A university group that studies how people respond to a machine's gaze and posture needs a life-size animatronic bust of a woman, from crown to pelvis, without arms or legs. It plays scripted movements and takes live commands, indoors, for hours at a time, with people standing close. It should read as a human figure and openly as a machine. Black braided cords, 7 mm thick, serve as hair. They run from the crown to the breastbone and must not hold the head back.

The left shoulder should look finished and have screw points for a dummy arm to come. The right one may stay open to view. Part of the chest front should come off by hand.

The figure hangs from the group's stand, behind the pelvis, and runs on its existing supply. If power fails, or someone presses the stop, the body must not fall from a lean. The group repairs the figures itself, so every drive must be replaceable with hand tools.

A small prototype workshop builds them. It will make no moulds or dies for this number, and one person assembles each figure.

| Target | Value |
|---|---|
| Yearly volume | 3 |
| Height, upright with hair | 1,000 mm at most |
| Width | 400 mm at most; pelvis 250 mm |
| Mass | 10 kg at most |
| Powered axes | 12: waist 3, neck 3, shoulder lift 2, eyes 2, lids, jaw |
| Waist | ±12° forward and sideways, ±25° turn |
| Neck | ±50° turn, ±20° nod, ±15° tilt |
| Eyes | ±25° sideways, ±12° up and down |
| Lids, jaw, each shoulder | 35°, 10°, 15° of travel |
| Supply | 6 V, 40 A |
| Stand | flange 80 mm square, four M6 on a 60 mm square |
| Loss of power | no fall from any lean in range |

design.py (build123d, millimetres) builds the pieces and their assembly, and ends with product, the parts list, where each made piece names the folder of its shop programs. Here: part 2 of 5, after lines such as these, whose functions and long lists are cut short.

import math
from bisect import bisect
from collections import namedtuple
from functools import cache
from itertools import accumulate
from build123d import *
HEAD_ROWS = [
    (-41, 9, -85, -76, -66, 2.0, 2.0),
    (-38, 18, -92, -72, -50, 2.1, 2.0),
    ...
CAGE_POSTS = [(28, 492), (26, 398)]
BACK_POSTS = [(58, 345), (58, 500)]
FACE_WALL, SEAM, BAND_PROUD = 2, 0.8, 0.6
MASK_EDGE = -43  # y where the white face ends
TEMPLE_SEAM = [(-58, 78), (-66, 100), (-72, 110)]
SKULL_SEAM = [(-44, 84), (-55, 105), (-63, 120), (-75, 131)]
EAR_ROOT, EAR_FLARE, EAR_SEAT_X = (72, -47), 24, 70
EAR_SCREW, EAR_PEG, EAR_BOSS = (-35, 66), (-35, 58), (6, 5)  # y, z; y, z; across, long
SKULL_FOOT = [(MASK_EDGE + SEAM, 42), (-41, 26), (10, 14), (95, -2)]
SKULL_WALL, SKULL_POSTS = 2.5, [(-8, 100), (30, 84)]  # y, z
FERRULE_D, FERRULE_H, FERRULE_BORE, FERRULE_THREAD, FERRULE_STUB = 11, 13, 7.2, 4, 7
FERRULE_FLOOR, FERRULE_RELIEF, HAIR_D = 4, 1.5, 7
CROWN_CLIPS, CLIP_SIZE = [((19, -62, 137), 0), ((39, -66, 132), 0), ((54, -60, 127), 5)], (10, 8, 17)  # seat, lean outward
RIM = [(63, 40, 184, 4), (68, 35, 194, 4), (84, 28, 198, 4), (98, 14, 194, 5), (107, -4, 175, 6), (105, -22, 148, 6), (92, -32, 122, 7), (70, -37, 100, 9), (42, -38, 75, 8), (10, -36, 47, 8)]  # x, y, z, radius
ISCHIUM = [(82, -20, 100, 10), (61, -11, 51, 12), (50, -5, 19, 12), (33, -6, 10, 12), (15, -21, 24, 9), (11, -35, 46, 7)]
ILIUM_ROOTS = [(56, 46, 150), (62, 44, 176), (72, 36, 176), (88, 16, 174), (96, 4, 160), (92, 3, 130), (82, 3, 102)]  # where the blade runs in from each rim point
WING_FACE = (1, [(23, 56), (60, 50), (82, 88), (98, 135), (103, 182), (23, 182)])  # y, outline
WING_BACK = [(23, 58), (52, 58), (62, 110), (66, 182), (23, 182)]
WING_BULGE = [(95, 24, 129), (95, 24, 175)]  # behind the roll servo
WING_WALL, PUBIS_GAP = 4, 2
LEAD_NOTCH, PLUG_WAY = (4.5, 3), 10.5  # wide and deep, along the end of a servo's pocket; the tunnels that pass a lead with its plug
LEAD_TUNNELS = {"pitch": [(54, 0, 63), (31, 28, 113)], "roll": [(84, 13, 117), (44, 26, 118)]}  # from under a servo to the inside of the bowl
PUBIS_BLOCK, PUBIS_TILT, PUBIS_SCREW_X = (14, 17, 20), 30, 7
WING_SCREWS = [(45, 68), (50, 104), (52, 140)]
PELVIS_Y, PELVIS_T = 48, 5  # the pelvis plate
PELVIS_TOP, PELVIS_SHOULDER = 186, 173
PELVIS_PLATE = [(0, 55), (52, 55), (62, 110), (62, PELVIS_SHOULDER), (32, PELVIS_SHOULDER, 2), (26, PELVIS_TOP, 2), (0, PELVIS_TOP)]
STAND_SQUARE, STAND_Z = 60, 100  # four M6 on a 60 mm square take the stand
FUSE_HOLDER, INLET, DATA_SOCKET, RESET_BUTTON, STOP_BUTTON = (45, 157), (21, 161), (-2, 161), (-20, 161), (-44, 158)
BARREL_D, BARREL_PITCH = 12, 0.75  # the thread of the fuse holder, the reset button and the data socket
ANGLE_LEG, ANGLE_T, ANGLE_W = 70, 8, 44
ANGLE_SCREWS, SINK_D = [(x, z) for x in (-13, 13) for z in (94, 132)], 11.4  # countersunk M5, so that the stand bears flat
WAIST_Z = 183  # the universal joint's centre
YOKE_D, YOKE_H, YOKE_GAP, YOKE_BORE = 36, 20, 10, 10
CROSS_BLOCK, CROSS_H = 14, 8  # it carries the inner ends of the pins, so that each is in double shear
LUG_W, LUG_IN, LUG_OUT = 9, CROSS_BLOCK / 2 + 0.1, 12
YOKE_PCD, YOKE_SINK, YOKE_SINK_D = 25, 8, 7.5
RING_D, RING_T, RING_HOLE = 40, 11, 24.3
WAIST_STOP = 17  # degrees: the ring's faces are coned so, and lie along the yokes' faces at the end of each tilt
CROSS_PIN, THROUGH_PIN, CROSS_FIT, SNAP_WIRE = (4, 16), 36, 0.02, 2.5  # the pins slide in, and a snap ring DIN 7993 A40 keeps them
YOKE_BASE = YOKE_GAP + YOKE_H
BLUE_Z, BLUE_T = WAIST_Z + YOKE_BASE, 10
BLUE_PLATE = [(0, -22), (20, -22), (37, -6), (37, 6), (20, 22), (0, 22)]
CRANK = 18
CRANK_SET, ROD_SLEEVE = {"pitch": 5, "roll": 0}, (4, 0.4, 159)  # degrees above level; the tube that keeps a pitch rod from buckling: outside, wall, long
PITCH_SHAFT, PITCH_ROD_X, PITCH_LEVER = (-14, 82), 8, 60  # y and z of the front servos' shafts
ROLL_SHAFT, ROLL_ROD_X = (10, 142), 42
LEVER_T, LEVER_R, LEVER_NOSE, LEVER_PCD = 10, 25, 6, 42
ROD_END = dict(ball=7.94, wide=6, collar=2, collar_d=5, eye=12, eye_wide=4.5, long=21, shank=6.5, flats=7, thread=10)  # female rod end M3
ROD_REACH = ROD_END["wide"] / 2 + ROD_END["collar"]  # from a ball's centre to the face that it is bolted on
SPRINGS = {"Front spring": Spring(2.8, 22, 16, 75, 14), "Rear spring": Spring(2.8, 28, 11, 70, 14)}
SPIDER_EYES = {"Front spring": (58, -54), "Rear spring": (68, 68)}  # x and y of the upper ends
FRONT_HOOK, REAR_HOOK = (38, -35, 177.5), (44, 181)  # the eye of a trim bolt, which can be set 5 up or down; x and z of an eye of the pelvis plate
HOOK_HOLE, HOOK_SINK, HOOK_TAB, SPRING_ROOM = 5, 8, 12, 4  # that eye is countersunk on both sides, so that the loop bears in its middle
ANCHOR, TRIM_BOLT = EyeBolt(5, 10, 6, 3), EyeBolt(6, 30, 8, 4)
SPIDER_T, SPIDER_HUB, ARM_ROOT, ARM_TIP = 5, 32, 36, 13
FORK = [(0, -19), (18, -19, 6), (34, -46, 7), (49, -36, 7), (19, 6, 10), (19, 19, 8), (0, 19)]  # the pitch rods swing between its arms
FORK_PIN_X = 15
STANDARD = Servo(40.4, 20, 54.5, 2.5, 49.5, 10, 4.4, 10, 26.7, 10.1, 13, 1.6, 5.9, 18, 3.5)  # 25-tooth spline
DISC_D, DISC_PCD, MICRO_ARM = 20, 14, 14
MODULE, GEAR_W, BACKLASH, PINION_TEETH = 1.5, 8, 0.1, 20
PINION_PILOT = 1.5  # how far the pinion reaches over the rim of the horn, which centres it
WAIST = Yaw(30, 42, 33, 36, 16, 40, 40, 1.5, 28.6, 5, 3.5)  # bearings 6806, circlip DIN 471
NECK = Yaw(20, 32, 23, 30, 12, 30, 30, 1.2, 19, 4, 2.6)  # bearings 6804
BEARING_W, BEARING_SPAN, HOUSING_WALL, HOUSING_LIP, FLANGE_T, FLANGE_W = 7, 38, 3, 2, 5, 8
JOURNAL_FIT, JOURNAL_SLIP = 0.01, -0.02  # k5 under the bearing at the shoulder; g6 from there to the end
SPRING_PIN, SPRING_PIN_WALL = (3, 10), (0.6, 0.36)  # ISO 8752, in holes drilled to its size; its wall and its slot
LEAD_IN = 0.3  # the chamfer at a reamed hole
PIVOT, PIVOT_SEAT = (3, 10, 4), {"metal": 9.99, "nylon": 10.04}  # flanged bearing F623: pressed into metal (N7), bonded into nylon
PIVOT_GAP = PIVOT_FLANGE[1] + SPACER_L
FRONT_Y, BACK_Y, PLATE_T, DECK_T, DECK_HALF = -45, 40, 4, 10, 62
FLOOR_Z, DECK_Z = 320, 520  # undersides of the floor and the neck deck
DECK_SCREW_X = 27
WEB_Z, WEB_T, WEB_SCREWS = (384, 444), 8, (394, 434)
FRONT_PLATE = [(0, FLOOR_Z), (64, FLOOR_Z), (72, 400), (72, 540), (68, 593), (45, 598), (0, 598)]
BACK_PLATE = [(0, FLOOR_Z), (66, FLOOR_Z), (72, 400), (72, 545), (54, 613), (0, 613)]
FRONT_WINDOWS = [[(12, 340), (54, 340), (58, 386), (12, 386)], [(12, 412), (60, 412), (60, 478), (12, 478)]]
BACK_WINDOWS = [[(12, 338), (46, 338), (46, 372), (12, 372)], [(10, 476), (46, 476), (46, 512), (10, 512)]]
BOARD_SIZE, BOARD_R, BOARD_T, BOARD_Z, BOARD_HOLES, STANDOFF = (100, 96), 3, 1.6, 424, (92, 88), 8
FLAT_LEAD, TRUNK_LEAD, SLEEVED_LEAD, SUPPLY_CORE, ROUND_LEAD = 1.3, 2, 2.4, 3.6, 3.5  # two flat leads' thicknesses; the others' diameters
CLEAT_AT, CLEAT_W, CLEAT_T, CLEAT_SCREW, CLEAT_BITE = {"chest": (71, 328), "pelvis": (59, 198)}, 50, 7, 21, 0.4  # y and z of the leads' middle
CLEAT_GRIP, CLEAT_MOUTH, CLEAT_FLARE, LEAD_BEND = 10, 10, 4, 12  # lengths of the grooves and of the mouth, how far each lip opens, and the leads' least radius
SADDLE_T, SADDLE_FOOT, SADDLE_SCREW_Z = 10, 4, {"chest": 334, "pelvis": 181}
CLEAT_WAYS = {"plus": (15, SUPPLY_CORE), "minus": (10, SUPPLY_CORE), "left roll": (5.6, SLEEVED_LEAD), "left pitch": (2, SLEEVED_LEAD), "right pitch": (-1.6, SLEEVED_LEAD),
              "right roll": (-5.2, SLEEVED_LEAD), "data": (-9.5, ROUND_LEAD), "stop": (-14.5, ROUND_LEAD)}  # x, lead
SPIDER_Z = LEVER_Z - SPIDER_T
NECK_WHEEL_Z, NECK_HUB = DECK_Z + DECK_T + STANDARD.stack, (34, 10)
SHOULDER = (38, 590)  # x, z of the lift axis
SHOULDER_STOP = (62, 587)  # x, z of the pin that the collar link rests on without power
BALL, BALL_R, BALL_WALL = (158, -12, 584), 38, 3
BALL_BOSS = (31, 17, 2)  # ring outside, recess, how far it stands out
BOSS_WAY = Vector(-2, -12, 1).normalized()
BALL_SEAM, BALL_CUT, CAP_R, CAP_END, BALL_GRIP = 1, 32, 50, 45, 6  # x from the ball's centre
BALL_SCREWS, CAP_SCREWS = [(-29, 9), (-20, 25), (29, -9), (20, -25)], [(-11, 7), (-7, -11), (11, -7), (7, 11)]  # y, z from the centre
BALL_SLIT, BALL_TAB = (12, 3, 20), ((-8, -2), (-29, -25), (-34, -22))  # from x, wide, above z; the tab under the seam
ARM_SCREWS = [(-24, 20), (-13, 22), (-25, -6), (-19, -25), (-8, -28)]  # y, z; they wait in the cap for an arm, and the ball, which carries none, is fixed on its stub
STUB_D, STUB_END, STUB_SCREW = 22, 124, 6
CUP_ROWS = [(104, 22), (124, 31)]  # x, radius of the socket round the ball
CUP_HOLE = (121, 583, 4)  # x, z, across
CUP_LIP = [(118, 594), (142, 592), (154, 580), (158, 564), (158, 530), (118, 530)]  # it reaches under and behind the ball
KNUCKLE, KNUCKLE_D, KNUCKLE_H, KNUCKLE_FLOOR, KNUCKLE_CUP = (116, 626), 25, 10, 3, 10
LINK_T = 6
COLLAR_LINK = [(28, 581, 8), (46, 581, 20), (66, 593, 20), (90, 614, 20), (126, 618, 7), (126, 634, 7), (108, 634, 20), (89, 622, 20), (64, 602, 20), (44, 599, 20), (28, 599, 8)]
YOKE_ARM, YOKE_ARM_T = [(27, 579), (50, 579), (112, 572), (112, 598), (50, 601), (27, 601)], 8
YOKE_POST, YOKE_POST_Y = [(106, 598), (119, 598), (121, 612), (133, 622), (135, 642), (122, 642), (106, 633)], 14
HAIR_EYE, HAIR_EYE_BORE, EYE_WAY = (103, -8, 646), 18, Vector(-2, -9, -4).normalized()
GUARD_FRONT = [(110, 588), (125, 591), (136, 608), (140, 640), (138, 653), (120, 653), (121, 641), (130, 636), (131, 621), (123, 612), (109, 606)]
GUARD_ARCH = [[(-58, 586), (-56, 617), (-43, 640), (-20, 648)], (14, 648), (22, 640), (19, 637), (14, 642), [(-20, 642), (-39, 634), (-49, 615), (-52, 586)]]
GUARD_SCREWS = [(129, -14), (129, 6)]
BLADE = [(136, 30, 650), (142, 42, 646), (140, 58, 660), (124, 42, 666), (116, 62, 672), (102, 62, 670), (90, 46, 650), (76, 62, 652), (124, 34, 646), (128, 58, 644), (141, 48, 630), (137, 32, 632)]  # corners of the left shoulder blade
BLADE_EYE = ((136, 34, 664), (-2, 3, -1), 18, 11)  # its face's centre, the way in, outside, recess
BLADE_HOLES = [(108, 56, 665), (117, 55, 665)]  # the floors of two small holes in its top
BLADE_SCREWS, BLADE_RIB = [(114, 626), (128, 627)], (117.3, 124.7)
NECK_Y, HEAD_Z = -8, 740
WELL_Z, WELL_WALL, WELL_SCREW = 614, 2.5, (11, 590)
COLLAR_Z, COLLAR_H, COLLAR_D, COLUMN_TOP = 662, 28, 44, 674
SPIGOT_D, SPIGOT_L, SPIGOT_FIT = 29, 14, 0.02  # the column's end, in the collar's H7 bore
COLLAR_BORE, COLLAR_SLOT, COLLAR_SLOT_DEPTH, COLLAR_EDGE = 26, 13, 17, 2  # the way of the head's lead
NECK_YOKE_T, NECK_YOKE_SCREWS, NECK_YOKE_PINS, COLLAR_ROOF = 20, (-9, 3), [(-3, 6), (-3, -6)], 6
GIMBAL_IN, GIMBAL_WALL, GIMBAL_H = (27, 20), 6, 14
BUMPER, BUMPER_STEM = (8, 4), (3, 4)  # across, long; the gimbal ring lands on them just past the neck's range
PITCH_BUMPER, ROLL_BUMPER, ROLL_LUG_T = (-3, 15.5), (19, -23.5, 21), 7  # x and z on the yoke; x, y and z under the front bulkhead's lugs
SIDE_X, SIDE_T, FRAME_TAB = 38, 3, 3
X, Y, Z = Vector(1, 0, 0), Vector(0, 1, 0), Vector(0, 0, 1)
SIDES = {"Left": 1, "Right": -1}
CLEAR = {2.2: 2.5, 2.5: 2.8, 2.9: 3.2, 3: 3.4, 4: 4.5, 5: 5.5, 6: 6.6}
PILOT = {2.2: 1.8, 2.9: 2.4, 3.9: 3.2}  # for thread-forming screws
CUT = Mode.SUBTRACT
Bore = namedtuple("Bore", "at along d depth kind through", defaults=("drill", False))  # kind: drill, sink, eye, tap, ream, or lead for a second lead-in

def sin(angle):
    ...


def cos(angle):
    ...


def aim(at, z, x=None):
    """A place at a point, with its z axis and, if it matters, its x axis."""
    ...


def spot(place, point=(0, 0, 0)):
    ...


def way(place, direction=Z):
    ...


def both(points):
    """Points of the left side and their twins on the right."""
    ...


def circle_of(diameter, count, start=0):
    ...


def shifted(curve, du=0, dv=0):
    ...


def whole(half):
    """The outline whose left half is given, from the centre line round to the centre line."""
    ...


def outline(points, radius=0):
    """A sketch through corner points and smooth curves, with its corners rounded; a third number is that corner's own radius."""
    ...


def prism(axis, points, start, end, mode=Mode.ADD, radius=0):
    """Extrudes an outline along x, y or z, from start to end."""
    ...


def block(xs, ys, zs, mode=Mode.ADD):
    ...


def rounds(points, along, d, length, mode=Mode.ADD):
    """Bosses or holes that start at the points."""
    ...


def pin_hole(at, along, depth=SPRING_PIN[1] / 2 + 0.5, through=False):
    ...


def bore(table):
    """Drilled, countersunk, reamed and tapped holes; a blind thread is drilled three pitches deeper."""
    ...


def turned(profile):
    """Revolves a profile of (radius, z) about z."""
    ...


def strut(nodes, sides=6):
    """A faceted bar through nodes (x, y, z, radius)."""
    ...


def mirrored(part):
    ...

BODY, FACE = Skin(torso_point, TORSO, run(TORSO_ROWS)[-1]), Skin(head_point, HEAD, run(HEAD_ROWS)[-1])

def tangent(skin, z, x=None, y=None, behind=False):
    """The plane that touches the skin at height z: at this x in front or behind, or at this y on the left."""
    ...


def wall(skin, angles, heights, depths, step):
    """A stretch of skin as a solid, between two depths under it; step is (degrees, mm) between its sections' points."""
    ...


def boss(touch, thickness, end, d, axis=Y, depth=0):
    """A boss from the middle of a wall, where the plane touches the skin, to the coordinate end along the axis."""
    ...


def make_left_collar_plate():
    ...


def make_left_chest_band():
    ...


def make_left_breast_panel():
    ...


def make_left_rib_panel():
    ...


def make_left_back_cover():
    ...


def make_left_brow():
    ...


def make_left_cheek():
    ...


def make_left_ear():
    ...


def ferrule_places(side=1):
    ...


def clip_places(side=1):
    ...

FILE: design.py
def ferrule_seats(places):
    """Bosses for the threaded inserts that take the ferrules."""
    for place in places:
        rounds([spot(place, -Z * 10)], way(place), FERRULE_D + 2, 10)
    for place in places:
        rounds([place.position], way(place), FERRULE_D + 0.8, FERRULE_H + 4, CUT)
        rounds([place.position], way(place, -Z), FERRULE_THREAD + 1, 10, CUT)


@cache
def make_left_skull():
    plate = SIDE_X + SIDE_T
    with BuildPart() as skull:
        top, _, front, widest, back = HEAD_ROWS[-1][:5]
        add(wall(FACE, (-4, 184), (-20, top), (0, SKULL_WALL), (4, 5)))
        rounds([(0, widest, top + 0.2)], -Z, back - front + 4, SKULL_WALL + 1)  # closes the crown
        prism("x", [*SKULL_FOOT, (95, 150), (SKULL_SEAM[-1][0] + SEAM, 150), shifted(SKULL_SEAM, SEAM, SEAM / 2)[::-1], (MASK_EDGE + SEAM, TEMPLE_SEAM[0][1])], SEAM / 2, 90, Mode.INTERSECT)
        add([boss(tangent(FACE, pz, y=py), SKULL_WALL, plate, 9, X) for py, pz in SKULL_POSTS])
        rounds([(plate, *p) for p in SKULL_POSTS], X, CLEAR[3], 40, CUT)
        rounds([(plate + 3, *p) for p in SKULL_POSTS], X, 6.2, 40, CUT)
        ferrule_seats(ferrule_places())
        for place in clip_places():
            with Locations(place):
                rounds([(0, 0, 0)], -Z, CLIP_SIZE[1], 7)
                block((-5.3, 5.3), (-4.3, 4.3), (0, 8), CUT)
                rounds([(0, 0, 0)], -Z, PILOT[2.2], 7, CUT)
        block((EAR_SEAT_X - 8, EAR_SEAT_X), (EAR_PEG[0] - 5, EAR_PEG[0] + 5), (EAR_PEG[1] - 5, EAR_SCREW[1] + 6))
        rounds([(EAR_SEAT_X, *EAR_PEG)], -X, 3.3, 8, CUT)
        rounds([(EAR_SEAT_X, *EAR_SCREW)], -X, EAR_BOSS[0] + 0.3, EAR_BOSS[1], CUT)
        rounds([(EAR_SEAT_X, *EAR_SCREW)], -X, CLEAR[2.2], 8, CUT)
    return skull.part


def ferrule_profile():
    r, thread, root, mouth = FERRULE_D / 2, FERRULE_THREAD / 2, FERRULE_THREAD / 2 - 0.5, FERRULE_BORE / 2
    return [(0, -FERRULE_STUB), (root, -FERRULE_STUB), (thread, thread - root - FERRULE_STUB), (thread, -FERRULE_RELIEF), (root, -FERRULE_RELIEF), (root, 0), (r, 0), (r, FERRULE_H - 0.5), (r - 0.5, FERRULE_H), (mouth, FERRULE_H), (mouth, FERRULE_FLOOR), (0, FERRULE_FLOOR - 0.3 * FERRULE_BORE)]


def make_ferrule():
    with BuildPart() as ferrule:
        turned(ferrule_profile())
    return ferrule.part


def make_crown_clip():
    wide, deep, high = CLIP_SIZE
    with BuildPart() as clip:
        block((-wide / 2, wide / 2), (-deep / 2, deep / 2), (0, high))
        chamfer(clip.edges().filter_by(Axis.Z), 1)
        for x in (-2.5, 2.5):
            block((x - 0.7, x + 0.7), (-deep, deep), (high - 6, high), CUT)
        block((-2, 2), (-deep, 0), (4, 8), CUT)
        rounds([(0, 0, 0)], Z, CLEAR[2.2], high, CUT)
        rounds([(0, 0, 3)], Z, 4.6, high, CUT)
    return clip.part


# ---------------------------------------------------------------- shoulders
def shoulder_horn_y():
    return BACK_Y - STANDARD.stack


LINK_Y = FRONT_Y + PIVOT_GAP  # the collar link's front face


@cache
def make_left_shoulder_yoke():
    (x0, r0), (x1, r1) = CUP_ROWS
    horn, centre = shoulder_horn_y(), Vector(0, *BALL[1:])
    with BuildPart() as yoke:
        prism("y", YOKE_ARM, horn - YOKE_ARM_T, horn, radius=8)
        block((x0 - 2, x0 + 8), (0, horn), (574, 596))
        with Locations(aim(centre + X * x0, X)):
            Cone(r0, r1, x1 - x0, align=(Align.CENTER, Align.CENTER, Align.MIN))
        with BuildPart():
            with Locations(BALL):
                Sphere(BALL_R + 6)
            prism("y", CUP_LIP, BALL[1] - 24, BACK_Y, Mode.INTERSECT)
        prism("y", YOKE_POST, LINK_Y + LINK_T, YOKE_POST_Y)
        prism("x", [(-45, 624), (-36, 624), (-30, 635), (-20, 642), (-20, 650), (-45, 650)], KNUCKLE[0] + 9, 150, CUT)  # under the guard's arch
        block((KNUCKLE[0] + 3, 150), (-45, -20), (637, 650), CUT)
        with Locations(BALL):
            Sphere(BALL_R + 3, mode=CUT)
        rounds([centre + X * x0], X, STUB_D, STUB_END - x0)
        rounds([(CUP_HOLE[0], BALL[1] - r0 - 2, CUP_HOLE[1])], -Y, CUP_HOLE[2], r1 - r0, CUT)
        rounds([Vector(HAIR_EYE) - EYE_WAY * 3], EYE_WAY, HAIR_EYE_BORE + 6, 6)
        block((HAIR_EYE[0] + 7, HAIR_EYE[0] + 15), (HAIR_EYE[1] - 3, HAIR_EYE[1] + 5), (HAIR_EYE[2] - 14, HAIR_EYE[2] - 3))
        rounds([Vector(HAIR_EYE) - EYE_WAY * 30], EYE_WAY, HAIR_EYE_BORE, 60, CUT)
        rounds([(SHOULDER[0] + u, horn, SHOULDER[1] + v) for u, v in circle_of(DISC_PCD, 2)], -Y, CLEAR[3], YOKE_ARM_T, CUT)
        rounds([centre + X * STUB_END + Z * dz for dz in (STUB_SCREW, -STUB_SCREW)], -X, PILOT[2.9], 11, CUT)
        rounds([(KNUCKLE[0], LINK_Y + LINK_T, KNUCKLE[1])], Y, 5, 9, CUT)
        rounds([(*p, YOKE_POST[4][1]) for p in GUARD_SCREWS], -Z, PILOT[2.9], 9, CUT)
        rounds([(sx, YOKE_POST_Y, sz) for sx, sz in BLADE_SCREWS], -Y, PILOT[2.9], 5.5 + 4, CUT)
    return yoke.part


@cache
def make_left_guard():
    with BuildPart() as guard:
        prism("y", GUARD_FRONT, -70, 30, radius=2)
        prism("x", GUARD_ARCH, 100, 150, Mode.INTERSECT)
        rounds([(*p, 660) for p in GUARD_SCREWS], -Z, CLEAR[2.9], 20, CUT)
        rounds([(*p, YOKE_POST[4][1] + 2.5) for p in GUARD_SCREWS], Z, 6, 10, CUT)
    return guard.part


def make_shoulder_blade():
    at, inward, outside, recess = BLADE_EYE
    with BuildPart() as blade:
        ConvexPolyhedron(BLADE)
        rounds(BLADE_HOLES, Z, 2, 10, CUT)
        rounds([at], inward, outside, 18)
        rounds([at], inward, recess, 4, CUT)
        rounds([at], inward, PILOT[3.9], 17.5, CUT)
        prism("y", [(110, 620), (133, 623), (134, 635), (122, 635), (110, 632)], YOKE_POST_Y, YOKE_POST_Y + 4)
        ConvexPolyhedron([(x, YOKE_POST_Y + 3, z) for x in BLADE_RIB for z in (624, 635)] + [(x, 40, z) for x in BLADE_RIB for z in (636, 652)] + [(x, 26, 636) for x in BLADE_RIB])
        rounds([(x, YOKE_POST_Y, z) for x, z in BLADE_SCREWS], Y, CLEAR[2.9], 4, CUT)
    return blade.part


def ball_zone(radius, start, end, mode=Mode.ADD):
    """The part of a ball between two planes across x; its origin is the ball's centre."""
    arc = [(x, math.sqrt(radius ** 2 - x * x)) for x in (start, (start + end) / 2, end)]
    with BuildSketch(Plane.XZ) as half:
        with BuildLine():
            ThreePointArc(*arc)
            Polyline(arc[2], (end, 0), (start, 0), arc[0])
        make_face()
    revolve(half.sketch, Axis.X, mode=mode)


def make_ball_inner():
    ring, recess, proud = BALL_BOSS
    flat = STUB_END - BALL[0]
    with BuildPart() as half:
        ball_zone(BALL_R, flat, BALL_SEAM - SEAM / 2)
        block(*BALL_TAB)
        ball_zone(BALL_R - BALL_WALL, flat + BALL_WALL, BALL_SEAM, CUT)
        rounds([BOSS_WAY * (BALL_R + proud)], -BOSS_WAY, ring, 8)
        chamfer(half.faces().filter_by(GeomType.PLANE).sort_by(Axis.Y)[0].edges(), 1.5)
        rounds([BOSS_WAY * (BALL_R + proud)], -BOSS_WAY, recess, 2.5, CUT)
        rounds([(BALL_SEAM, y, z) for y, z in BALL_SCREWS], -X, 8, 10)
        rounds([(BALL_SEAM, y, z) for y, z in BALL_SCREWS], -X, PILOT[2.2], 8, CUT)
        rounds([(flat, 0, z) for z in (STUB_SCREW, -STUB_SCREW)], X, CLEAR[2.9], 3, CUT)
    return half.part


def make_ball_outer():
    with BuildPart() as half:
        rounds([(BALL_SEAM + SEAM / 2, 0, 0)], X, 2 * BALL_R + 2, BALL_CUT - BALL_SEAM - SEAM / 2)
        ball_zone(BALL_R - BALL_WALL, BALL_SEAM, BALL_CUT - BALL_WALL, CUT)
        rounds([(BALL_SEAM, y, z) for y, z in BALL_SCREWS], X, 8, BALL_CUT - BALL_SEAM - 2)
        ball_zone(BALL_R, 0, BALL_CUT + 1, Mode.INTERSECT)
        rounds([(BALL_CUT - 10, y, z) for y, z in CAP_SCREWS], X, 7, 8)
        rounds([BOSS_WAY * (BALL_R + 5)], -BOSS_WAY, BALL_BOSS[0] + 2 * SEAM, 11.5, CUT)
        rounds([(BALL_SEAM, y, z) for y, z in BALL_SCREWS], X, CLEAR[2.2], 30, CUT)
        rounds([(BALL_SEAM + BALL_GRIP, y, z) for y, z in BALL_SCREWS], X, 4.6, 30, CUT)
        rounds([(BALL_CUT, y, z) for y, z in CAP_SCREWS], -X, PILOT[2.9], 10, CUT)
        start, wide, above = BALL_SLIT
        block((start, BALL_CUT), (-wide / 2, wide / 2), (above, BALL_R), CUT)
    return half.part


def arm_screw_places():
    normals = [Vector(math.sqrt(CAP_R ** 2 - y * y - z * z), y, z) / CAP_R for y, z in ARM_SCREWS]
    return [aim(n * (CAP_R - 1), n) for n in normals]


def make_ball_cap():
    with BuildPart() as cap:
        ball_zone(CAP_R, BALL_CUT, CAP_END)
        rounds([(BALL_CUT, 0, 0)], X, 16, CAP_END - BALL_CUT - 3, CUT)
        rounds([(CAP_END, y, z) for y, z in CAP_SCREWS], -X, CLEAR[2.9], 20, CUT)
        rounds([(CAP_END, y, z) for y, z in CAP_SCREWS], -X, 6, 2, CUT)
        for place in arm_screw_places():
            rounds([place.position], way(place), 6, 2, CUT)
            rounds([place.position], way(place, -Z), PILOT[2.9], 7, CUT)
    return cap.part


# ---------------------------------------------------------------- pelvis
def servo_place(horn, out, near, servo=STANDARD):
    """Where a servo stands whose horn's face lies at this point."""
    return aim(Vector(horn) - out * servo.stack, out, near)


def ear_holes(servo=STANDARD):
    middle = servo.near - servo.long / 2
    return [(middle + u * servo.pitch / 2, v, 0) for u in (1, -1) for v in sorted({servo.across / 2, -servo.across / 2})]


def lead_exit(place, servo=STANDARD, out=0):
    return spot(place, (servo.near + out, 0, 4 - servo.down))


def waist_servos(side):
    """The pitch servo and the roll servo in one wing."""
    return [servo_place((side * (x + ROD_REACH), *shaft), -X * side, -Z) for x, shaft in ((PITCH_ROD_X, PITCH_SHAFT), (ROLL_ROD_X, ROLL_SHAFT))]


def servo_room(place, servo=STANDARD, more=0):
    """Cuts the room of a servo's case under its ears."""
    with Locations(place):
        block((servo.near - servo.long - 0.3, servo.near + 0.3), (-servo.wide / 2 - 0.3 - more, servo.wide / 2 + 0.3 + more), (-servo.down - 0.5, 1), CUT)


def pubis_screw(side):
    """Its tip bears on the pubic pin."""
    out = Vector(0, -cos(PUBIS_TILT), -sin(PUBIS_TILT))
    return aim(Vector(side * PUBIS_SCREW_X, *RIM[-1][1:3]) + out * PUBIS_BLOCK[1] / 2, out)


@cache
def make_left_wing():
    face_y, face = WING_FACE
    pitch, roll = waist_servos(1)
    pubis = Vector(PUBIS_GAP, *RIM[-1][1:3])
    with BuildPart() as wing:
        ConvexPolyhedron([(x, face_y, z) for x, z in face] + [(x, PELVIS_Y, z) for x, z in WING_BACK] + WING_BULGE)
        block((0, roll.position.X), (-5, 26), (roll.position.Z - CRANK - ROD_END["eye"] / 2 - 2, 190), CUT)  # the roll servo's horn and rod swing here
        block((0, 55), (0, PELVIS_Y), (147, 190), CUT)
        block((0, 44), (0, PELVIS_Y), (112, 190), CUT)
        for k in range(len(ILIUM_ROOTS) - 1):  # the blade's facets
            corners = [Vector(p[:3]) for p in (*RIM[k:k + 2], *ILIUM_ROOTS[k:k + 2])]
            ConvexPolyhedron([p + d * WING_WALL / 2 for p in corners for d in (X, -X, Y, -Y, Z, -Z)])
        strut(RIM)
        strut(ISCHIUM, 5)
        with Locations(pubis + X * PUBIS_BLOCK[0] / 2):
            Box(*PUBIS_BLOCK, rotation=(PUBIS_TILT, 0, 0))
        block((pitch.position.X, pitch.position.X + 14), (PITCH_SHAFT[0] - 10, 5), (pitch.position.Z - 20, pitch.position.Z + 40))
        for place, (start, end) in zip((pitch, roll), LEAD_TUNNELS.values()):
            servo_room(place, more=1)
            rounds([spot(place, p) for p in ear_holes()], X, PILOT[3.9], 12, CUT)
            (x, y, z), (wide, deep), tunnel = lead_exit(place), LEAD_NOTCH, Vector(end) - Vector(start)
            with BuildSketch(Plane.YZ.offset(place.position.X - 1)):  # the lead slides in along this notch
                with Locations((y, z)):
                    SlotOverall(2 * deep + 0.6, wide, rotation=90)
            extrude(amount=x - place.position.X + 1, mode=CUT)
            block((x - 8, x + 2), (y - 9, start[1] + 2), (start[2] - 3, z), CUT)  # it turns here, and goes on through the tunnel
            rounds([start], tunnel, PLUG_WAY, tunnel.length + PLUG_WAY / 2, CUT)
        hook, top = spring_ends("Rear spring")
        rounds([hook - (top - hook).normalized() * 2 * SPRING_ROOM], top - hook, SPRINGS["Rear spring"].outer + 2 * SPRING_ROOM, 40, CUT)
        block((0, 130), (-60, PELVIS_Y), (0, 220), Mode.INTERSECT)
        rounds([(x, PELVIS_Y, z) for x, z in WING_SCREWS], -Y, 5, 10, CUT)
        low = STAND_Z - STAND_SQUARE / 2
        block((0, STAND_SQUARE / 2 + 7), (PELVIS_Y - 12, PELVIS_Y), (low - 7, low + 7), CUT)  # room for the stand's nut
        rounds([pubis], X, 4.1, 9, CUT)
        screw = pubis_screw(1)
        rounds([screw.position], way(screw), 6, 8, CUT)
        rounds([screw.position], way(screw, -Z), PILOT[2.9], PUBIS_BLOCK[1] / 2, CUT)
    return wing.part


def make_right_collar_plate():
    return mirrored(make_left_collar_plate())


def make_right_chest_band():
    return mirrored(make_left_chest_band())


def make_right_breast_panel():
    return mirrored(make_left_breast_panel())


def make_right_rib_panel():
    return mirrored(make_left_rib_panel())


def make_right_back_cover():
    return mirrored(make_left_back_cover())


def make_right_brow():
    return mirrored(make_left_brow())


def make_right_cheek():
    return mirrored(make_left_cheek())


def make_right_ear():
    return mirrored(make_left_ear())


def make_right_skull():
    return mirrored(make_left_skull())


def make_right_shoulder_yoke():
    return mirrored(make_left_shoulder_yoke())


def make_right_guard():
    return mirrored(make_left_guard())


def make_right_wing():
    return mirrored(make_left_wing())


# ---------------------------------------------------------------- pelvis frame and waist joint
def plate_holes(points, y, d, thick, kind="drill", along=-Y):
    return [Bore((x, y, z), along, d, thick, kind, True) for x, z in points]


STAND_HOLES = [(u * STAND_SQUARE / 2, STAND_Z + v * STAND_SQUARE / 2) for u in (1, -1) for v in (1, -1)]
PELVIS_BACK = PELVIS_Y + PELVIS_T
PELVIS_HOLES = (plate_holes(STAND_HOLES, PELVIS_BACK, 8.7, PELVIS_T) + plate_holes(both(WING_SCREWS), PELVIS_BACK, CLEAR[4], PELVIS_T) + plate_holes(ANGLE_SCREWS, PELVIS_BACK, CLEAR[5], PELVIS_T, "sink")
                + plate_holes(both([(CLEAT_SCREW, SADDLE_SCREW_Z["pelvis"])]), PELVIS_BACK, 3, PELVIS_T, "tap")
                + plate_holes(both([REAR_HOOK]), PELVIS_BACK, HOOK_HOLE, PELVIS_T, "eye") + plate_holes(both([REAR_HOOK]), PELVIS_Y, HOOK_HOLE, PELVIS_T, "eye", Y))

def make_pelvis_plate():
    with BuildPart() as plate:
        prism("y", whole(PELVIS_PLATE), PELVIS_Y, PELVIS_BACK, radius=6)
        with BuildSketch(Plane.XZ.offset(-PELVIS_BACK)):  # the eyes of the rear springs
            with Locations(*both(shifted([REAR_HOOK], 0, -HOOK_TAB / 2))):
                SlotCenterToCenter(HOOK_TAB, HOOK_TAB, rotation=90)
        extrude(amount=PELVIS_T)
        bore(PELVIS_HOLES)
        for (x, z), d in ((INLET, 20.4), (STOP_BUTTON, 16.3), *((at, BARREL_D + 0.3) for at in (FUSE_HOLDER, DATA_SOCKET, RESET_BUTTON))):
            rounds([(x, PELVIS_Y, z)], Y, d, PELVIS_T, CUT)
    return plate.part


ANGLE_TOP = WAIST_Z - YOKE_BASE - SPIDER_T
YOKE_HOLES = circle_of(YOKE_PCD, 4, 45)
FORK_PINS = both([(FORK_PIN_X, 0, ANGLE_TOP)])
ANGLE_HOLES = ([Bore((x, y, ANGLE_TOP), -Z, 4, ANGLE_T, "tap", True) for x, y in YOKE_HOLES] + [pin_hole(p, -Z, ANGLE_T, True) for p in FORK_PINS]
               + plate_holes(ANGLE_SCREWS, PELVIS_Y, 5, ANGLE_T, "tap"))


def make_column_bracket():
    with BuildPart() as bracket:
        block((-ANGLE_W / 2, ANGLE_W / 2), (PELVIS_Y - ANGLE_LEG, PELVIS_Y), (ANGLE_TOP - ANGLE_T, ANGLE_TOP))
        block((-ANGLE_W / 2, ANGLE_W / 2), (PELVIS_Y - ANGLE_T, PELVIS_Y), (ANGLE_TOP - ANGLE_LEG, ANGLE_TOP))
        bore(ANGLE_HOLES)
    return bracket.part


CROSS_HOLE = CROSS_PIN[0] + CROSS_FIT
LUG_HOLES = [Bore((s * LUG_OUT, 0, YOKE_BASE), -X * s, CROSS_HOLE, LUG_OUT - LUG_IN, "ream", True) for s in (1, -1)]
YOKE_TOP = YOKE_BASE + LUG_W / 2


def make_waist_yoke():
    with BuildPart() as yoke:
        rounds([(0, 0, 0)], Z, YOKE_D, YOKE_H)
        chamfer(yoke.edges().filter_by(GeomType.CIRCLE).sort_by(Axis.Z)[0], 0.5)
        for side in (1, -1):
            block((side * LUG_IN, side * LUG_OUT), (-LUG_W / 2, LUG_W / 2), (YOKE_H, YOKE_TOP))
        rounds([(0, 0, 0)], Z, YOKE_BORE, YOKE_H, CUT)
        rounds([(*p, 0) for p in YOKE_HOLES], Z, CLEAR[4], YOKE_H, CUT)
        rounds([(*p, YOKE_H) for p in YOKE_HOLES], -Z, YOKE_SINK_D, YOKE_SINK, CUT)
        bore(LUG_HOLES)
    return yoke.part


RING_HOLES = [Bore((x, y, 0), Vector(-x, -y).normalized(), CROSS_HOLE, (RING_D - RING_HOLE) / 2, "ream", True) for x, y in circle_of(RING_D, 4)]


def ring_profile():
    """From the axis over the flat, the cone and the rim to the floor of the snap ring's groove, and back on the other side."""
    r, top, groove = RING_D / 2, RING_T / 2, SNAP_WIRE / 2 + 0.05
    flat, rim = (YOKE_GAP - top * cos(WAIST_STOP)) / sin(WAIST_STOP), (YOKE_GAP - r * sin(WAIST_STOP)) / cos(WAIST_STOP)
    half = [(0, top), (flat, top), (r, rim), (r, groove), (r - SNAP_WIRE / 2, groove)]
    return half + [(u, -z) for u, z in half[::-1]]


def make_waist_ring():
    with BuildPart() as ring:
        turned(ring_profile())
        with BuildSketch():
            RectangleRounded(RING_HOLE, RING_HOLE, 4.5)
        extrude(amount=RING_T / 2, both=True, mode=CUT)
        bore(RING_HOLES)
    return ring.part


BLOCK_HOLES = [Bore(axis * CROSS_BLOCK / 2, -axis, CROSS_HOLE, CROSS_BLOCK, "ream", True) for axis in (X, Y)]


def make_cross_block():
    with BuildPart() as cross:
        Box(CROSS_BLOCK, CROSS_BLOCK, CROSS_H)
        bore(BLOCK_HOLES)
    return cross.part


FORK_HOLES = [Bore((x, y, SPIDER_T), -Z, CLEAR[TRIM_BOLT.d], SPIDER_T, "drill", True) for x, y, _ in both([FRONT_HOOK])] + [pin_hole((x, y, SPIDER_T), -Z, SPIDER_T, True) for x, y, _ in FORK_PINS]


def make_spring_fork():  # it lies under the lower yoke and holds the front springs
    with BuildPart() as fork:
        prism("z", whole(FORK), 0, SPIDER_T)
        rounds([(*p, 0) for p in YOKE_HOLES], Z, CLEAR[4], SPIDER_T, CUT)
        bore(FORK_HOLES)
    return fork.part


BLUE_HOLES = [Bore((*p, BLUE_T), -Z, CLEAR[4], BLUE_T, "drill", True) for p in YOKE_HOLES] + [Bore((s * (ROLL_ROD_X - ROD_REACH), 0, BLUE_T / 2), -X * s, 3, 9, "tap") for s in (1, -1)]


def make_roll_lever():
    with BuildPart() as lever:
        prism("z", whole(BLUE_PLATE), 0, BLUE_T, radius=3)
        rounds([(0, 0, 0)], Z, YOKE_BORE + 2, BLUE_T, CUT)
        bore(BLUE_HOLES)
    return lever.part


WHEEL_HOLES = circle_of(LEVER_PCD, 4, 45)
LEVER_HOLES = ([Bore((*p, LEVER_T), -Z, CLEAR[3], LEVER_T, "drill", True) for p in WHEEL_HOLES] + [pin_hole((0, LEVER_R, LEVER_T / 2), -Y, LEVER_R - WAIST.seat / 2 + 1, True)]
               + [Bore((s * LEVER_R, 0, LEVER_T / 2), -X * s, CLEAR[4], LEVER_R - WAIST.seat / 2 + 1, "drill", True) for s in (1, -1)]
               + [Bore((LEVER_NOSE / 2, -PITCH_LEVER, LEVER_T / 2), -X, 3.1, LEVER_NOSE, "drill", True)])


def make_pitch_lever():
    nose = LEVER_NOSE / 2
    with BuildPart() as lever:
        prism("z", whole([(0, -PITCH_LEVER - 5), (nose, -PITCH_LEVER - 5, 1), (nose, -LEVER_R - 8, 8), (LEVER_R, -14, 6), (LEVER_R, 14, 6), (14, LEVER_R, 6), (0, LEVER_R)]), 0, LEVER_T)
        rounds([(0, 0, 0)], Z, WAIST.seat, LEVER_T, CUT)
        bore(LEVER_HOLES)
    return lever.part


ANCHORS = both(SPIDER_EYES.values())
SPIDER_HOLES = [Bore((*p, SPIDER_T), -Z, d, SPIDER_T, kind, True) for d, kind, points in ((3, "tap", WHEEL_HOLES), (CLEAR[ANCHOR.d], "drill", ANCHORS)) for p in points]


def make_spring_spider():  # it stands on the spindle's shoulder and holds the upper ends of the springs
    with BuildPart() as spider:
        with BuildSketch():
            Circle(SPIDER_HUB)
            for x, y in ANCHORS:
                end = math.hypot(x, y) + ARM_TIP / 2
                with Locations(Rot(Z=math.degrees(math.atan2(y, x)))):
                    add(outline([(0, -ARM_ROOT / 2), (end, -ARM_TIP / 2, 6), (end, ARM_TIP / 2, 6), (0, ARM_ROOT / 2)]))
            Circle((WAIST.seat + 0.3) / 2, mode=CUT)
        extrude(amount=SPIDER_T)
        bore(SPIDER_HOLES)
    return spider.part


def spring_ends(name, side=1):
    """The middle of the wire in the lower and the upper loop, which bears on the near side of its eye."""
    (x, y, z), hole = (FRONT_HOOK, TRIM_BOLT.hole) if name == "Front spring" else ((REAR_HOOK[0], PELVIS_Y + PELVIS_T / 2, REAR_HOOK[1]), HOOK_HOLE)
    (u, v), wire = SPIDER_EYES[name], SPRINGS[name].wire
    low, high = Vector(side * x, y, z), Vector(side * u, v, SPIDER_Z - ANCHOR.hole)
    along = (high - low).normalized()
    return low + along * (hole - wire) / 2, high - along * (ANCHOR.hole - wire) / 2


def fitted_length(name):
    low, high = spring_ends(name)
    return (high - low).length


def make_spring(name):  # a tube for the room that it takes; it is wound, and its loops bent, to the sizes in SPRINGS
    wire, outer = SPRINGS[name][:2]
    return make_tube(outer, outer - 2 * wire, 0, fitted_length(name))


def make_rod_sleeve():
    d, thickness, long = ROD_SLEEVE
    return make_tube(d, d - 2 * thickness, -long / 2, long / 2)


# ---------------------------------------------------------------- yaw joints: z counts from the deck face that the housing stands on
SEAT_L = DECK_T + STANDARD.stack + GEAR_W + LEVER_T
JOURNAL_L = BEARING_SPAN + 5
SHOULDER_AT = {WAIST: SEAT_L + SPIDER_T, NECK: SEAT_L}
SPINDLE_END = {WAIST: BLUE_Z + BLUE_T - FLOOR_Z - DECK_T, NECK: DECK_Z - COLUMN_TOP}
COLLAR_SCREW_Z = (COLLAR_Z + COLUMN_TOP) / 2


def spindle_profile(yaw):
    """Three runs of (radius, z): from the journal's end to the shoulder, from the other end to the body, and the bore."""
    tight, slip, seat_r = (yaw.journal + JOURNAL_FIT) / 2, (yaw.journal + JOURNAL_SLIP) / 2, yaw.seat / 2 - 0.025
    body, hollow, end, shoulder = yaw.body / 2, yaw.bore / 2, SPINDLE_END[yaw], -SHOULDER_AT[yaw]
    journal = [(slip - 0.5, JOURNAL_L), (slip, JOURNAL_L - 0.5), (slip, BEARING_W + 2), (tight, BEARING_W), (tight, 0), (seat_r - 0.3, 0), (seat_r, -0.3), (seat_r, shoulder), (body, shoulder)]
    r = body if yaw is WAIST else (SPIGOT_D - SPIGOT_FIT) / 2
    spigot = [(r - 0.5, end), (r, end + 0.5)] + [(r, end + SPIGOT_L), (body, end + SPIGOT_L)] * (yaw is NECK)
    return journal, spigot, [(hollow + 1, end), (hollow, end + 1), (hollow, JOURNAL_L - 1), (hollow + 1, JOURNAL_L)]


def circlip_groove(yaw):
    return BEARING_SPAN, BEARING_SPAN + yaw.circlip + 0.1


def spindle_holes(yaw):
    def cross_holes(d, z, pin_side):
        """Two screws, and a pin square to them."""
        depth = (d - yaw.bore) / 2 + 1
        return [Bore((s * d / 2, 0, z), -X * s, 4, depth, "tap", True) for s in (1, -1)] + [pin_hole((0, pin_side * d / 2, z), -Y * pin_side, depth, True)]
    if yaw is WAIST:
        return cross_holes(yaw.seat, LEVER_T / 2 - SEAT_L, 1) + [Bore((*p, SPINDLE_END[yaw]), Z, 4, 10, "tap") for p in YOKE_HOLES]
    return cross_holes(yaw.seat, LEVER_T / 2 - SEAT_L, -1) + cross_holes(SPIGOT_D, DECK_Z - COLLAR_SCREW_Z, -1)


def make_spindle(yaw):
    (journal, spigot, hollow), (low, high) = spindle_profile(yaw), circlip_groove(yaw)
    with BuildPart() as spindle:
        turned(journal + spigot[::-1] + hollow)
        add(make_tube(yaw.seat, yaw.groove, low, high), mode=CUT)
        bore(spindle_holes(yaw))
    return spindle.part


def flange_holes(yaw):
    return circle_of(yaw.outer + 2 * HOUSING_WALL + FLANGE_W, 4, 45)


def flange_pins(yaw):
    return circle_of(yaw.outer + 2 * HOUSING_WALL + FLANGE_W, 2, 90)


def housing_profile(yaw):
    seat_r, barrel, top = yaw.outer / 2, yaw.outer / 2 + HOUSING_WALL, BEARING_SPAN + HOUSING_LIP
    return [(seat_r + 0.5, 0), (barrel + FLANGE_W, 0), (barrel + FLANGE_W, FLANGE_T), (barrel, FLANGE_T), (barrel, top - 0.5), (barrel - 0.5, top), (yaw.lip / 2, top), (yaw.lip / 2, BEARING_SPAN), (seat_r, BEARING_SPAN), (seat_r, 0.5)]


def housing_holes(yaw):
    return [Bore((*p, 0), Z, CLEAR[3], FLANGE_T, "drill", True) for p in flange_holes(yaw)] + [pin_hole((*p, 0), Z, FLANGE_T, True) for p in flange_pins(yaw)]


def make_housing(yaw):
    with BuildPart() as housing:
        turned(housing_profile(yaw))
        bore(housing_holes(yaw))
    return housing.part


def sleeve_profile(yaw, ring):
    inside, outside = {"outer": (yaw.lip, yaw.outer - 0.1), "inner": (yaw.journal + 0.1, yaw.seat)}[ring]
    long = BEARING_SPAN - 2 * BEARING_W
    return [(inside / 2, 0), (outside / 2, 0), (outside / 2, long), (inside / 2, long)]


def make_sleeve(yaw, ring):  # holds the bearings' outer or inner rings apart
    with BuildPart() as sleeve:
        turned(sleeve_profile(yaw, ring))
    return sleeve.part


def spur(teeth):
    """Involute teeth of 20 degrees, one of them on +x."""
    pitch = MODULE * teeth / 2
    base, tip, root = pitch * cos(20), pitch + MODULE, pitch - 1.25 * MODULE

    def flank(r):
        roll = math.acos(min(base / r, 1))
        return math.degrees((math.pi * MODULE / 2 - BACKLASH) / (2 * pitch) + math.tan(math.radians(20)) - math.radians(20) - math.tan(roll) + roll)
    radii = [root, root + 0.4, max(base, root + 0.9), pitch, (pitch + tip) / 2, tip]
    side = [(r, flank(r) + math.degrees(0.35 / root) * (r == root)) for r in radii]
    return outline([[(r * cos(k * 360 / teeth + hand * a), r * sin(k * 360 / teeth + hand * a)) for r, a in side[::-hand]] for k in range(teeth) for hand in (-1, 1)])


DISC_HOLES = circle_of(DISC_PCD, 4)
PINION_HOLES = [Bore((*p, GEAR_W), -Z, CLEAR[3], GEAR_W, "drill", True) for p in DISC_HOLES]
WAIST_WHEEL_HOLES = [Bore((*p, GEAR_W), -Z, CLEAR[3], GEAR_W, "drill", True) for p in WHEEL_HOLES]
HUB_Z, HUB_WALL = GEAR_W + NECK_HUB[1] / 2, (NECK_HUB[0] - NECK.seat) / 2
NECK_WHEEL_HOLES = [Bore((s * NECK_HUB[0] / 2, 0, HUB_Z), -X * s, CLEAR[4], HUB_WALL + 1, "drill", True) for s in (1, -1)] + [pin_hole((0, NECK_HUB[0] / 2, HUB_Z), -Y, HUB_WALL + 1, True)]
PINION_BORE = 6


def make_pinion():
    with BuildPart() as pinion:
        extrude(Plane.XY.offset(-PINION_PILOT) * spur(PINION_TEETH), amount=GEAR_W + PINION_PILOT, dir=Z)
        rounds([(0, 0, 0)], -Z, DISC_D, PINION_PILOT, CUT)
        rounds([(0, 0, 0)], Z, PINION_BORE, GEAR_W, CUT)
        bore(PINION_HOLES)
    return pinion.part


def make_waist_wheel():
    with BuildPart() as wheel:
        extrude(spur(WAIST.teeth), amount=GEAR_W, dir=Z)
        rounds([(0, 0, 0)], Z, WAIST.seat, GEAR_W, CUT)
        bore(WAIST_WHEEL_HOLES)
    return wheel.part


def make_neck_wheel():
    with BuildPart() as wheel:
        extrude(spur(NECK.teeth), amount=GEAR_W, dir=Z)
        rounds([(0, 0, GEAR_W)], Z, *NECK_HUB)
        rounds([(0, 0, 0)], Z, NECK.seat, GEAR_W + NECK_HUB[1], CUT)
        bore(NECK_WHEEL_HOLES)
    return wheel.part


# ---------------------------------------------------------------- chest frame
def centres(yaw):
    return MODULE * (yaw.teeth + PINION_TEETH) / 2


WAIST_HOUSING = Pos(0, 0, FLOOR_Z + DECK_T)
NECK_HOUSING = aim((0, NECK_Y, DECK_Z), -Z, X)
WAIST_SERVO = aim((centres(WAIST), 0, FLOOR_Z), -Z, Y)
NECK_SERVO = aim((centres(NECK), NECK_Y, DECK_Z + DECK_T), Z, -Y)
SHOULDER_SERVOS = [aim((s * SHOULDER[0], BACK_Y, SHOULDER[1]), -Y, Z) for s in (1, -1)]
GEAR_GUARD, GEAR_ROOM, GEAR_GUARD_SCREWS = (46, 44, 288, 309), 1.5, [(61, 17), (61, -17)]  # long, wide, from z, to z; the gap to the teeth
FRAME_JOINTS = [(x, z + DECK_T / 2) for z in (FLOOR_Z, DECK_Z) for x in (DECK_SCREW_X, -DECK_SCREW_X)] + [(0, z) for z in WEB_SCREWS]
BOARD_SCREWS = [(u * BOARD_HOLES[0] / 2, v * BOARD_HOLES[1] / 2) for u in (1, -1) for v in (1, -1)]
STANDOFFS = [(u, BOARD_Z + v) for u, v in BOARD_SCREWS]


def servo_window(place, servo=STANDARD, deep=12):
    """A plate's window for a servo, with the notch that lets its lead through."""
    with BuildSketch(Plane(place).offset(-deep)) as window:
        with Locations((servo.near - servo.long / 2, 0)):
            Rectangle(servo.long + 0.6, servo.wide + 0.6)
        if servo.across:
            with Locations((servo.near, 0)):
                Rectangle(4, 4)
    extrude(window.sketch, amount=2 * deep, mode=CUT)


def ear_taps(place, thick):
    return [Bore(spot(place, p), way(place, -Z), 4, thick, "tap", True) for p in ear_holes()]


def edge_taps(points):
    return [Bore((x, y, z), along, 4, 10, "tap") for x, z in points for y, along in ((FRONT_Y, Y), (BACK_Y, -Y))]


def deck_holes(yaw):
    housing, servo, joints = (WAIST_HOUSING, WAIST_SERVO, FRAME_JOINTS[:2]) if yaw is WAIST else (NECK_HOUSING, NECK_SERVO, FRAME_JOINTS[2:4])
    guard = [Bore((*p, FLOOR_Z), Z, 3, DECK_T, "tap", True) for p in GEAR_GUARD_SCREWS if yaw is WAIST]
    pins = [pin_hole(spot(housing, (*p, 0)), way(housing, -Z), DECK_T, True) for p in flange_pins(yaw)]
    return [Bore(spot(housing, (*p, 0)), way(housing, -Z), 3, DECK_T, "tap", True) for p in flange_holes(yaw)] + pins + ear_taps(servo, DECK_T) + edge_taps(joints) + guard


def make_deck(yaw):
    housing, servo, z = (WAIST_HOUSING, WAIST_SERVO, FLOOR_Z) if yaw is WAIST else (NECK_HOUSING, NECK_SERVO, DECK_Z)
    with BuildPart() as deck:
        prism("z", [(-DECK_HALF, FRONT_Y), (DECK_HALF + 4, FRONT_Y), (DECK_HALF + 4, BACK_Y), (-DECK_HALF, BACK_Y)], z, z + DECK_T, radius=3)
        rounds([housing.position], way(housing, -Z), yaw.lip, DECK_T, CUT)
        servo_window(servo)
        bore(deck_holes(yaw))
    return deck.part


def make_gear_guard():  # it keeps fingers out of the waist gears
    long, wide, foot, top = GEAR_GUARD
    with BuildPart() as guard:
        with BuildSketch(Plane.XY.offset(foot)):
            with Locations((DECK_HALF + 4 - long / 2, 0)):
                RectangleRounded(long, wide, 5)
        extrude(amount=top - foot)
        rounds([(*p, top) for p in GEAR_GUARD_SCREWS], Z, 9, FLOOR_Z - top)
        wheel, pinion = (MODULE * (teeth + 2) + 2 * GEAR_ROOM for teeth in (WAIST.teeth, PINION_TEETH))
        rounds([(0, 0, foot)], Z, wheel, top - foot, CUT)
        with BuildSketch(Plane.XY.offset(foot + 2)):
            SlotCenterPoint((0, 0), (centres(WAIST), 0), pinion)  # it slides on from the side, once the mesh is set
        extrude(amount=top - foot - 2, mode=CUT)
        rounds([(*p, FLOOR_Z) for p in GEAR_GUARD_SCREWS], -Z, CLEAR[3], FLOOR_Z - foot, CUT)
        rounds([(*p, FLOOR_Z - 5) for p in GEAR_GUARD_SCREWS], -Z, 6.2, FLOOR_Z - foot, CUT)
    return guard.part


WEB_HOLES = edge_taps(FRAME_JOINTS[4:])


def make_middle_plate():
    with BuildPart() as plate:
        prism("x", [(FRONT_Y, WEB_Z[0]), (BACK_Y, WEB_Z[0]), (BACK_Y, WEB_Z[1]), (FRONT_Y, WEB_Z[1])], -WEB_T / 2, WEB_T / 2, radius=2)
        rounds([(-WEB_T / 2, (FRONT_Y + BACK_Y) / 2, sum(WEB_Z) / 2)], X, 36, WEB_T, CUT)
        bore(WEB_HOLES)
    return plate.part


FRONT_HOLES = (plate_holes(both(CAGE_POSTS), FRONT_Y, 4, PLATE_T, "tap") + plate_holes(both([SHOULDER, WELL_SCREW]), FRONT_Y, 3, PLATE_T, "tap")
               + plate_holes(both([SHOULDER_STOP]), FRONT_Y, SPRING_PIN[0], PLATE_T))
BACK_HOLES = (plate_holes(both(BACK_POSTS), BACK_Y, 4, PLATE_T, "tap", Y) + plate_holes(both([WELL_SCREW, (CLEAT_SCREW, SADDLE_SCREW_Z["chest"])]) + STANDOFFS, BACK_Y, 3, PLATE_T, "tap", Y)
              + [hole for servo in SHOULDER_SERVOS for hole in ear_taps(servo, PLATE_T)])


def chest_plate(points, windows, y):
    prism("y", whole(points), y, y + PLATE_T, radius=5)
    for window in windows:
        for side in SIDES.values():
            prism("y", [(side * x, z) for x, z in window], y, y + PLATE_T, CUT, radius=6)
    rounds([(x, y, z) for x, z in FRAME_JOINTS], Y, CLEAR[4], PLATE_T, CUT)


def make_front_plate():
    with BuildPart() as plate:
        chest_plate(FRONT_PLATE, FRONT_WINDOWS, FRONT_Y - PLATE_T)
        bore(FRONT_HOLES)
    return plate.part


def make_back_plate():
    with BuildPart() as plate:
        chest_plate(BACK_PLATE, BACK_WINDOWS, BACK_Y)
        for servo in SHOULDER_SERVOS:
            servo_window(servo)
        bore(BACK_HOLES)
    return plate.part


CLEAT_PLACES = {body: Pos(0, *at) for body, at in CLEAT_AT.items()}
CLEAT_SCREWS = both([(CLEAT_SCREW, 0)])


def cleat_jaw(thick, side):
    """A cleat's or a saddle's jaw, above (1) or below (-1) the leads: a flat with a groove for each, and the mouth behind it."""
    half, end, clear = CLEAT_GRIP / 2, CLEAT_GRIP / 2 + CLEAT_MOUTH, SUPPLY_CORE / 2
    mouth = [(half, side * clear), (end - CLEAT_FLARE, side * clear, LEAD_BEND), (end, side * (clear + CLEAT_FLARE))]
    prism("x", [(-half, 0), (half, 0), *mouth, (end, side * thick), (-half, side * thick)], -CLEAT_W / 2, CLEAT_W / 2)
    for x, d in CLEAT_WAYS.values():
        rounds([(x, -half, 0)], Y, d - CLEAT_BITE, CLEAT_GRIP, CUT)


def make_cleat():  # it clamps the leads that cross the waist on a saddle
    with BuildPart() as cleat:
        cleat_jaw(CLEAT_T, 1)
        rounds([(*p, 0) for p in CLEAT_SCREWS], Z, CLEAR[2.9], CLEAT_T, CUT)
    return cleat.part


def saddle_holes(body, face):
    rounds([(*p, 0) for p in CLEAT_SCREWS], -Z, PILOT[2.9], SADDLE_T, CUT)
    rounds([(x, face, SADDLE_SCREW_Z[body] - CLEAT_AT[body][1]) for x, _ in CLEAT_SCREWS], Y, CLEAR[3], SADDLE_FOOT, CUT)


def make_pelvis_saddle():  # it caps the pelvis plate's top edge, and the leads run down over its round
    y, z = CLEAT_AT["pelvis"]
    front, back, top, foot = PELVIS_Y - y, PELVIS_BACK - y, PELVIS_TOP - z, SADDLE_SCREW_Z["pelvis"] - z - 5
    under, start, r = -SUPPLY_CORE / 2, -CLEAT_GRIP / 2, LEAD_BEND - SUPPLY_CORE / 2
    with BuildPart() as saddle:
        prism("x", [(start, under), (start - r, under, r - 0.1), (start - r, top - 2), (front - 0.3, top - 2), (front - 0.3, top), (back, top), (back, foot), (back + SADDLE_FOOT, foot),
                    (back + SADDLE_FOOT, -SADDLE_T, 1), (0, -SADDLE_T), (0, under)], -CLEAT_W / 2, CLEAT_W / 2)
        cleat_jaw(SADDLE_T, -1)
        saddle_holes("pelvis", back)
    return saddle.part


def make_chest_saddle():  # it holds the leads off the back plate and its lower edge
    y, z = CLEAT_AT["chest"]
    face, top, under = BACK_Y + PLATE_T - y, SADDLE_SCREW_Z["chest"] - z + 4, -SUPPLY_CORE / 2 - 1
    with BuildPart() as saddle:
        prism("x", [(face, top), (face + SADDLE_FOOT, top, 1), (face + SADDLE_FOOT, under, 5), (0, under), (0, -SADDLE_T), (face, -SADDLE_T)], -CLEAT_W / 2, CLEAT_W / 2)
        cleat_jaw(SADDLE_T, -1)
        saddle_holes("chest", face)
        for side in SIDES.values():  # room for the frame's screws
            block((side * (DECK_SCREW_X - 4.5), side * CLEAT_W), (face, face + 5), (-SADDLE_T, FLOOR_Z + DECK_T - z), CUT)
    return saddle.part


def make_board(size, holes):
    with BuildPart() as board:
        with BuildSketch():
            RectangleRounded(*size, BOARD_R)
            with Locations(*holes):
                Circle(1.6, mode=CUT)
        extrude(amount=BOARD_T)
    return board.part


LINK_HOLES = [Bore((*SHOULDER, LINK_T), -Z, PIVOT_SEAT["metal"], LINK_T, "ream", True), Bore((*SHOULDER, 0), Z, PIVOT_SEAT["metal"], LEAD_IN, "lead", True),
              Bore((*KNUCKLE, LINK_T), -Z, CLEAR[4], LINK_T, "drill", True)]


def make_collar_link():
    with BuildPart() as link:
        prism("z", COLLAR_LINK, 0, LINK_T)
        bore(LINK_HOLES)
    return link.part


def knuckle_profile():
    r = KNUCKLE_D / 2
    return [(CLEAR[4] / 2, 0), (r, 0), (r, KNUCKLE_H - 3), (r - 2.5, KNUCKLE_H), (KNUCKLE_CUP / 2, KNUCKLE_H), (KNUCKLE_CUP / 2, KNUCKLE_FLOOR), (CLEAR[4] / 2, KNUCKLE_FLOOR)]


KNUCKLE_HOLES = [Bore((*p, KNUCKLE_H), -Z, 2.5, 3) for p in circle_of(15, 2, 110)]


def make_knuckle():
    with BuildPart() as knuckle:
        turned(knuckle_profile())
        bore(KNUCKLE_HOLES)
    return knuckle.part


# ---------------------------------------------------------------- neck gimbal: sizes count from its centre
COLLAR_TOP = COLLAR_Z + COLLAR_H - HEAD_Z
PITCH_SERVO = servo_place((GIMBAL_IN[0], 0, 0), X, Z)
ROLL_SERVO = servo_place((0, GIMBAL_IN[1] + GIMBAL_WALL, 0), -Y, -Z)
YOKE_ARM_X, YOKE_ARM_TOP = PIVOT_GAP - GIMBAL_IN[0], 20
YOKE_WAY, YOKE_BUSH, YOKE_SLOT = (lead_exit(PITCH_SERVO).X + 1, 0, YOKE_ARM_TOP), 8, (5, 9.5)  # the pitch servo's lead comes in sideways, through a slot: wide, deep
NECK_YOKE_HOLES = ([Bore(spot(PITCH_SERVO, p), -X, 4, 7, "tap") for p in ear_holes()] + [Bore((x, 0, COLLAR_TOP), Z, 4, 9, "tap") for x in NECK_YOKE_SCREWS]
                   + [Bore((YOKE_ARM_X, 0, 0), X, 3, 7.5, "tap", True), Bore(YOKE_WAY, -Z, YOKE_BUSH, 10, "drill", True)]
                   + [pin_hole((*p, COLLAR_TOP), Z) for p in NECK_YOKE_PINS] + [Bore((PITCH_BUMPER[0], NECK_YOKE_T / 2, PITCH_BUMPER[1]), -Y, BUMPER_STEM[0], NECK_YOKE_T, "drill", True)])


COLLAR_FLAT, COLLAR_PIN_Z = COLLAR_D / 2 * cos(22.5), COLLAR_SCREW_Z - HEAD_Z
COLLAR_HOLES = ([Bore((s * COLLAR_FLAT, 0, COLLAR_PIN_Z), -X * s, CLEAR[4], COLLAR_FLAT - SPIGOT_D / 2 + 1, "drill", True) for s in (1, -1)]
                + [pin_hole((0, COLLAR_FLAT, COLLAR_PIN_Z), -Y, COLLAR_FLAT - SPIGOT_D / 2 + 1, True)]
                + [Bore((x, 0, COLLAR_TOP), -Z, CLEAR[4], COLLAR_ROOF, "drill", True) for x in NECK_YOKE_SCREWS] + [pin_hole((*p, COLLAR_TOP), -Z, COLLAR_ROOF, True) for p in NECK_YOKE_PINS])


def collar_profile():
    low, socket, roof, r = COLLAR_Z - HEAD_Z, COLUMN_TOP - HEAD_Z, COLLAR_TOP - COLLAR_ROOF, COLLAR_D / 2
    outside = [(r - COLLAR_EDGE, low), (r, low + COLLAR_EDGE), (r, COLLAR_TOP - COLLAR_EDGE), (r - COLLAR_EDGE, COLLAR_TOP)]
    return outside, [(SPIGOT_D / 2 + 0.5, low), (SPIGOT_D / 2, low + 0.5), (SPIGOT_D / 2, socket), (COLLAR_BORE / 2, socket), (COLLAR_BORE / 2, roof)]


def collar_slot():
    half, front = COLLAR_SLOT / 2, NECK_YOKE_T / 2
    return [(-half, COLLAR_D), (-half, front, 4), (half, front, 4), (half, COLLAR_D)]


def make_neck_collar():
    outside, inside = collar_profile()
    with BuildPart() as collar:
        turned([*outside, (0, COLLAR_TOP), (0, inside[-1][1]), *inside[::-1]])
        prism("z", circle_of(COLLAR_D, 8, 22.5), outside[0][1], COLLAR_TOP, Mode.INTERSECT)
        prism("z", collar_slot(), COLLAR_TOP - COLLAR_SLOT_DEPTH, COLLAR_TOP, CUT)
        bore(COLLAR_HOLES)
    return collar.part


def neck_yoke_outline():
    ears, inside = PITCH_SERVO.position.X, PITCH_SERVO.position.X - STANDARD.down - 0.5
    top, bottom = STANDARD.near + 0.4, STANDARD.near - STANDARD.long - 0.4
    return [(-19, COLLAR_TOP, 1), (ears, COLLAR_TOP, 1), (ears, bottom, 0.5), (-6, bottom, 1), (inside, bottom - 5.5, 4.2), (inside, top + 5.5, 4.2), (-6, top, 1), (ears, top, 0.5), (ears, YOKE_ARM_TOP, 1), (YOKE_ARM_X, YOKE_ARM_TOP, 5), (YOKE_ARM_X, -40, 5)]


def make_neck_yoke():
    with BuildPart() as yoke:
        prism("y", neck_yoke_outline(), -NECK_YOKE_T / 2, NECK_YOKE_T / 2)
        bore(NECK_YOKE_HOLES)
        (x, y, top), (wide, deep) = YOKE_WAY, YOKE_SLOT
        block((x - wide / 2, x + wide / 2), (-NECK_YOKE_T / 2, y), (top - deep, top), CUT)
    return yoke.part


GIMBAL_OUT = [half + GIMBAL_WALL for half in GIMBAL_IN]
GIMBAL_HOLES = ([Bore((-GIMBAL_OUT[0], 0, 0), X, PIVOT_SEAT["metal"], GIMBAL_WALL, "ream", True), Bore((0, -GIMBAL_OUT[1], 0), Y, 3, GIMBAL_WALL, "tap", True)]
                + [Bore(at, along, d, GIMBAL_WALL, "drill", True) for u in (DISC_PCD / 2, -DISC_PCD / 2)
                   for at, along, d in (((GIMBAL_OUT[0], u, 0), -X, CLEAR[3]), ((u, GIMBAL_OUT[1], 0), -Y, CLEAR[3]), ((u, -GIMBAL_OUT[1], 0), Y, 6.2))])  # the last lets the driver through
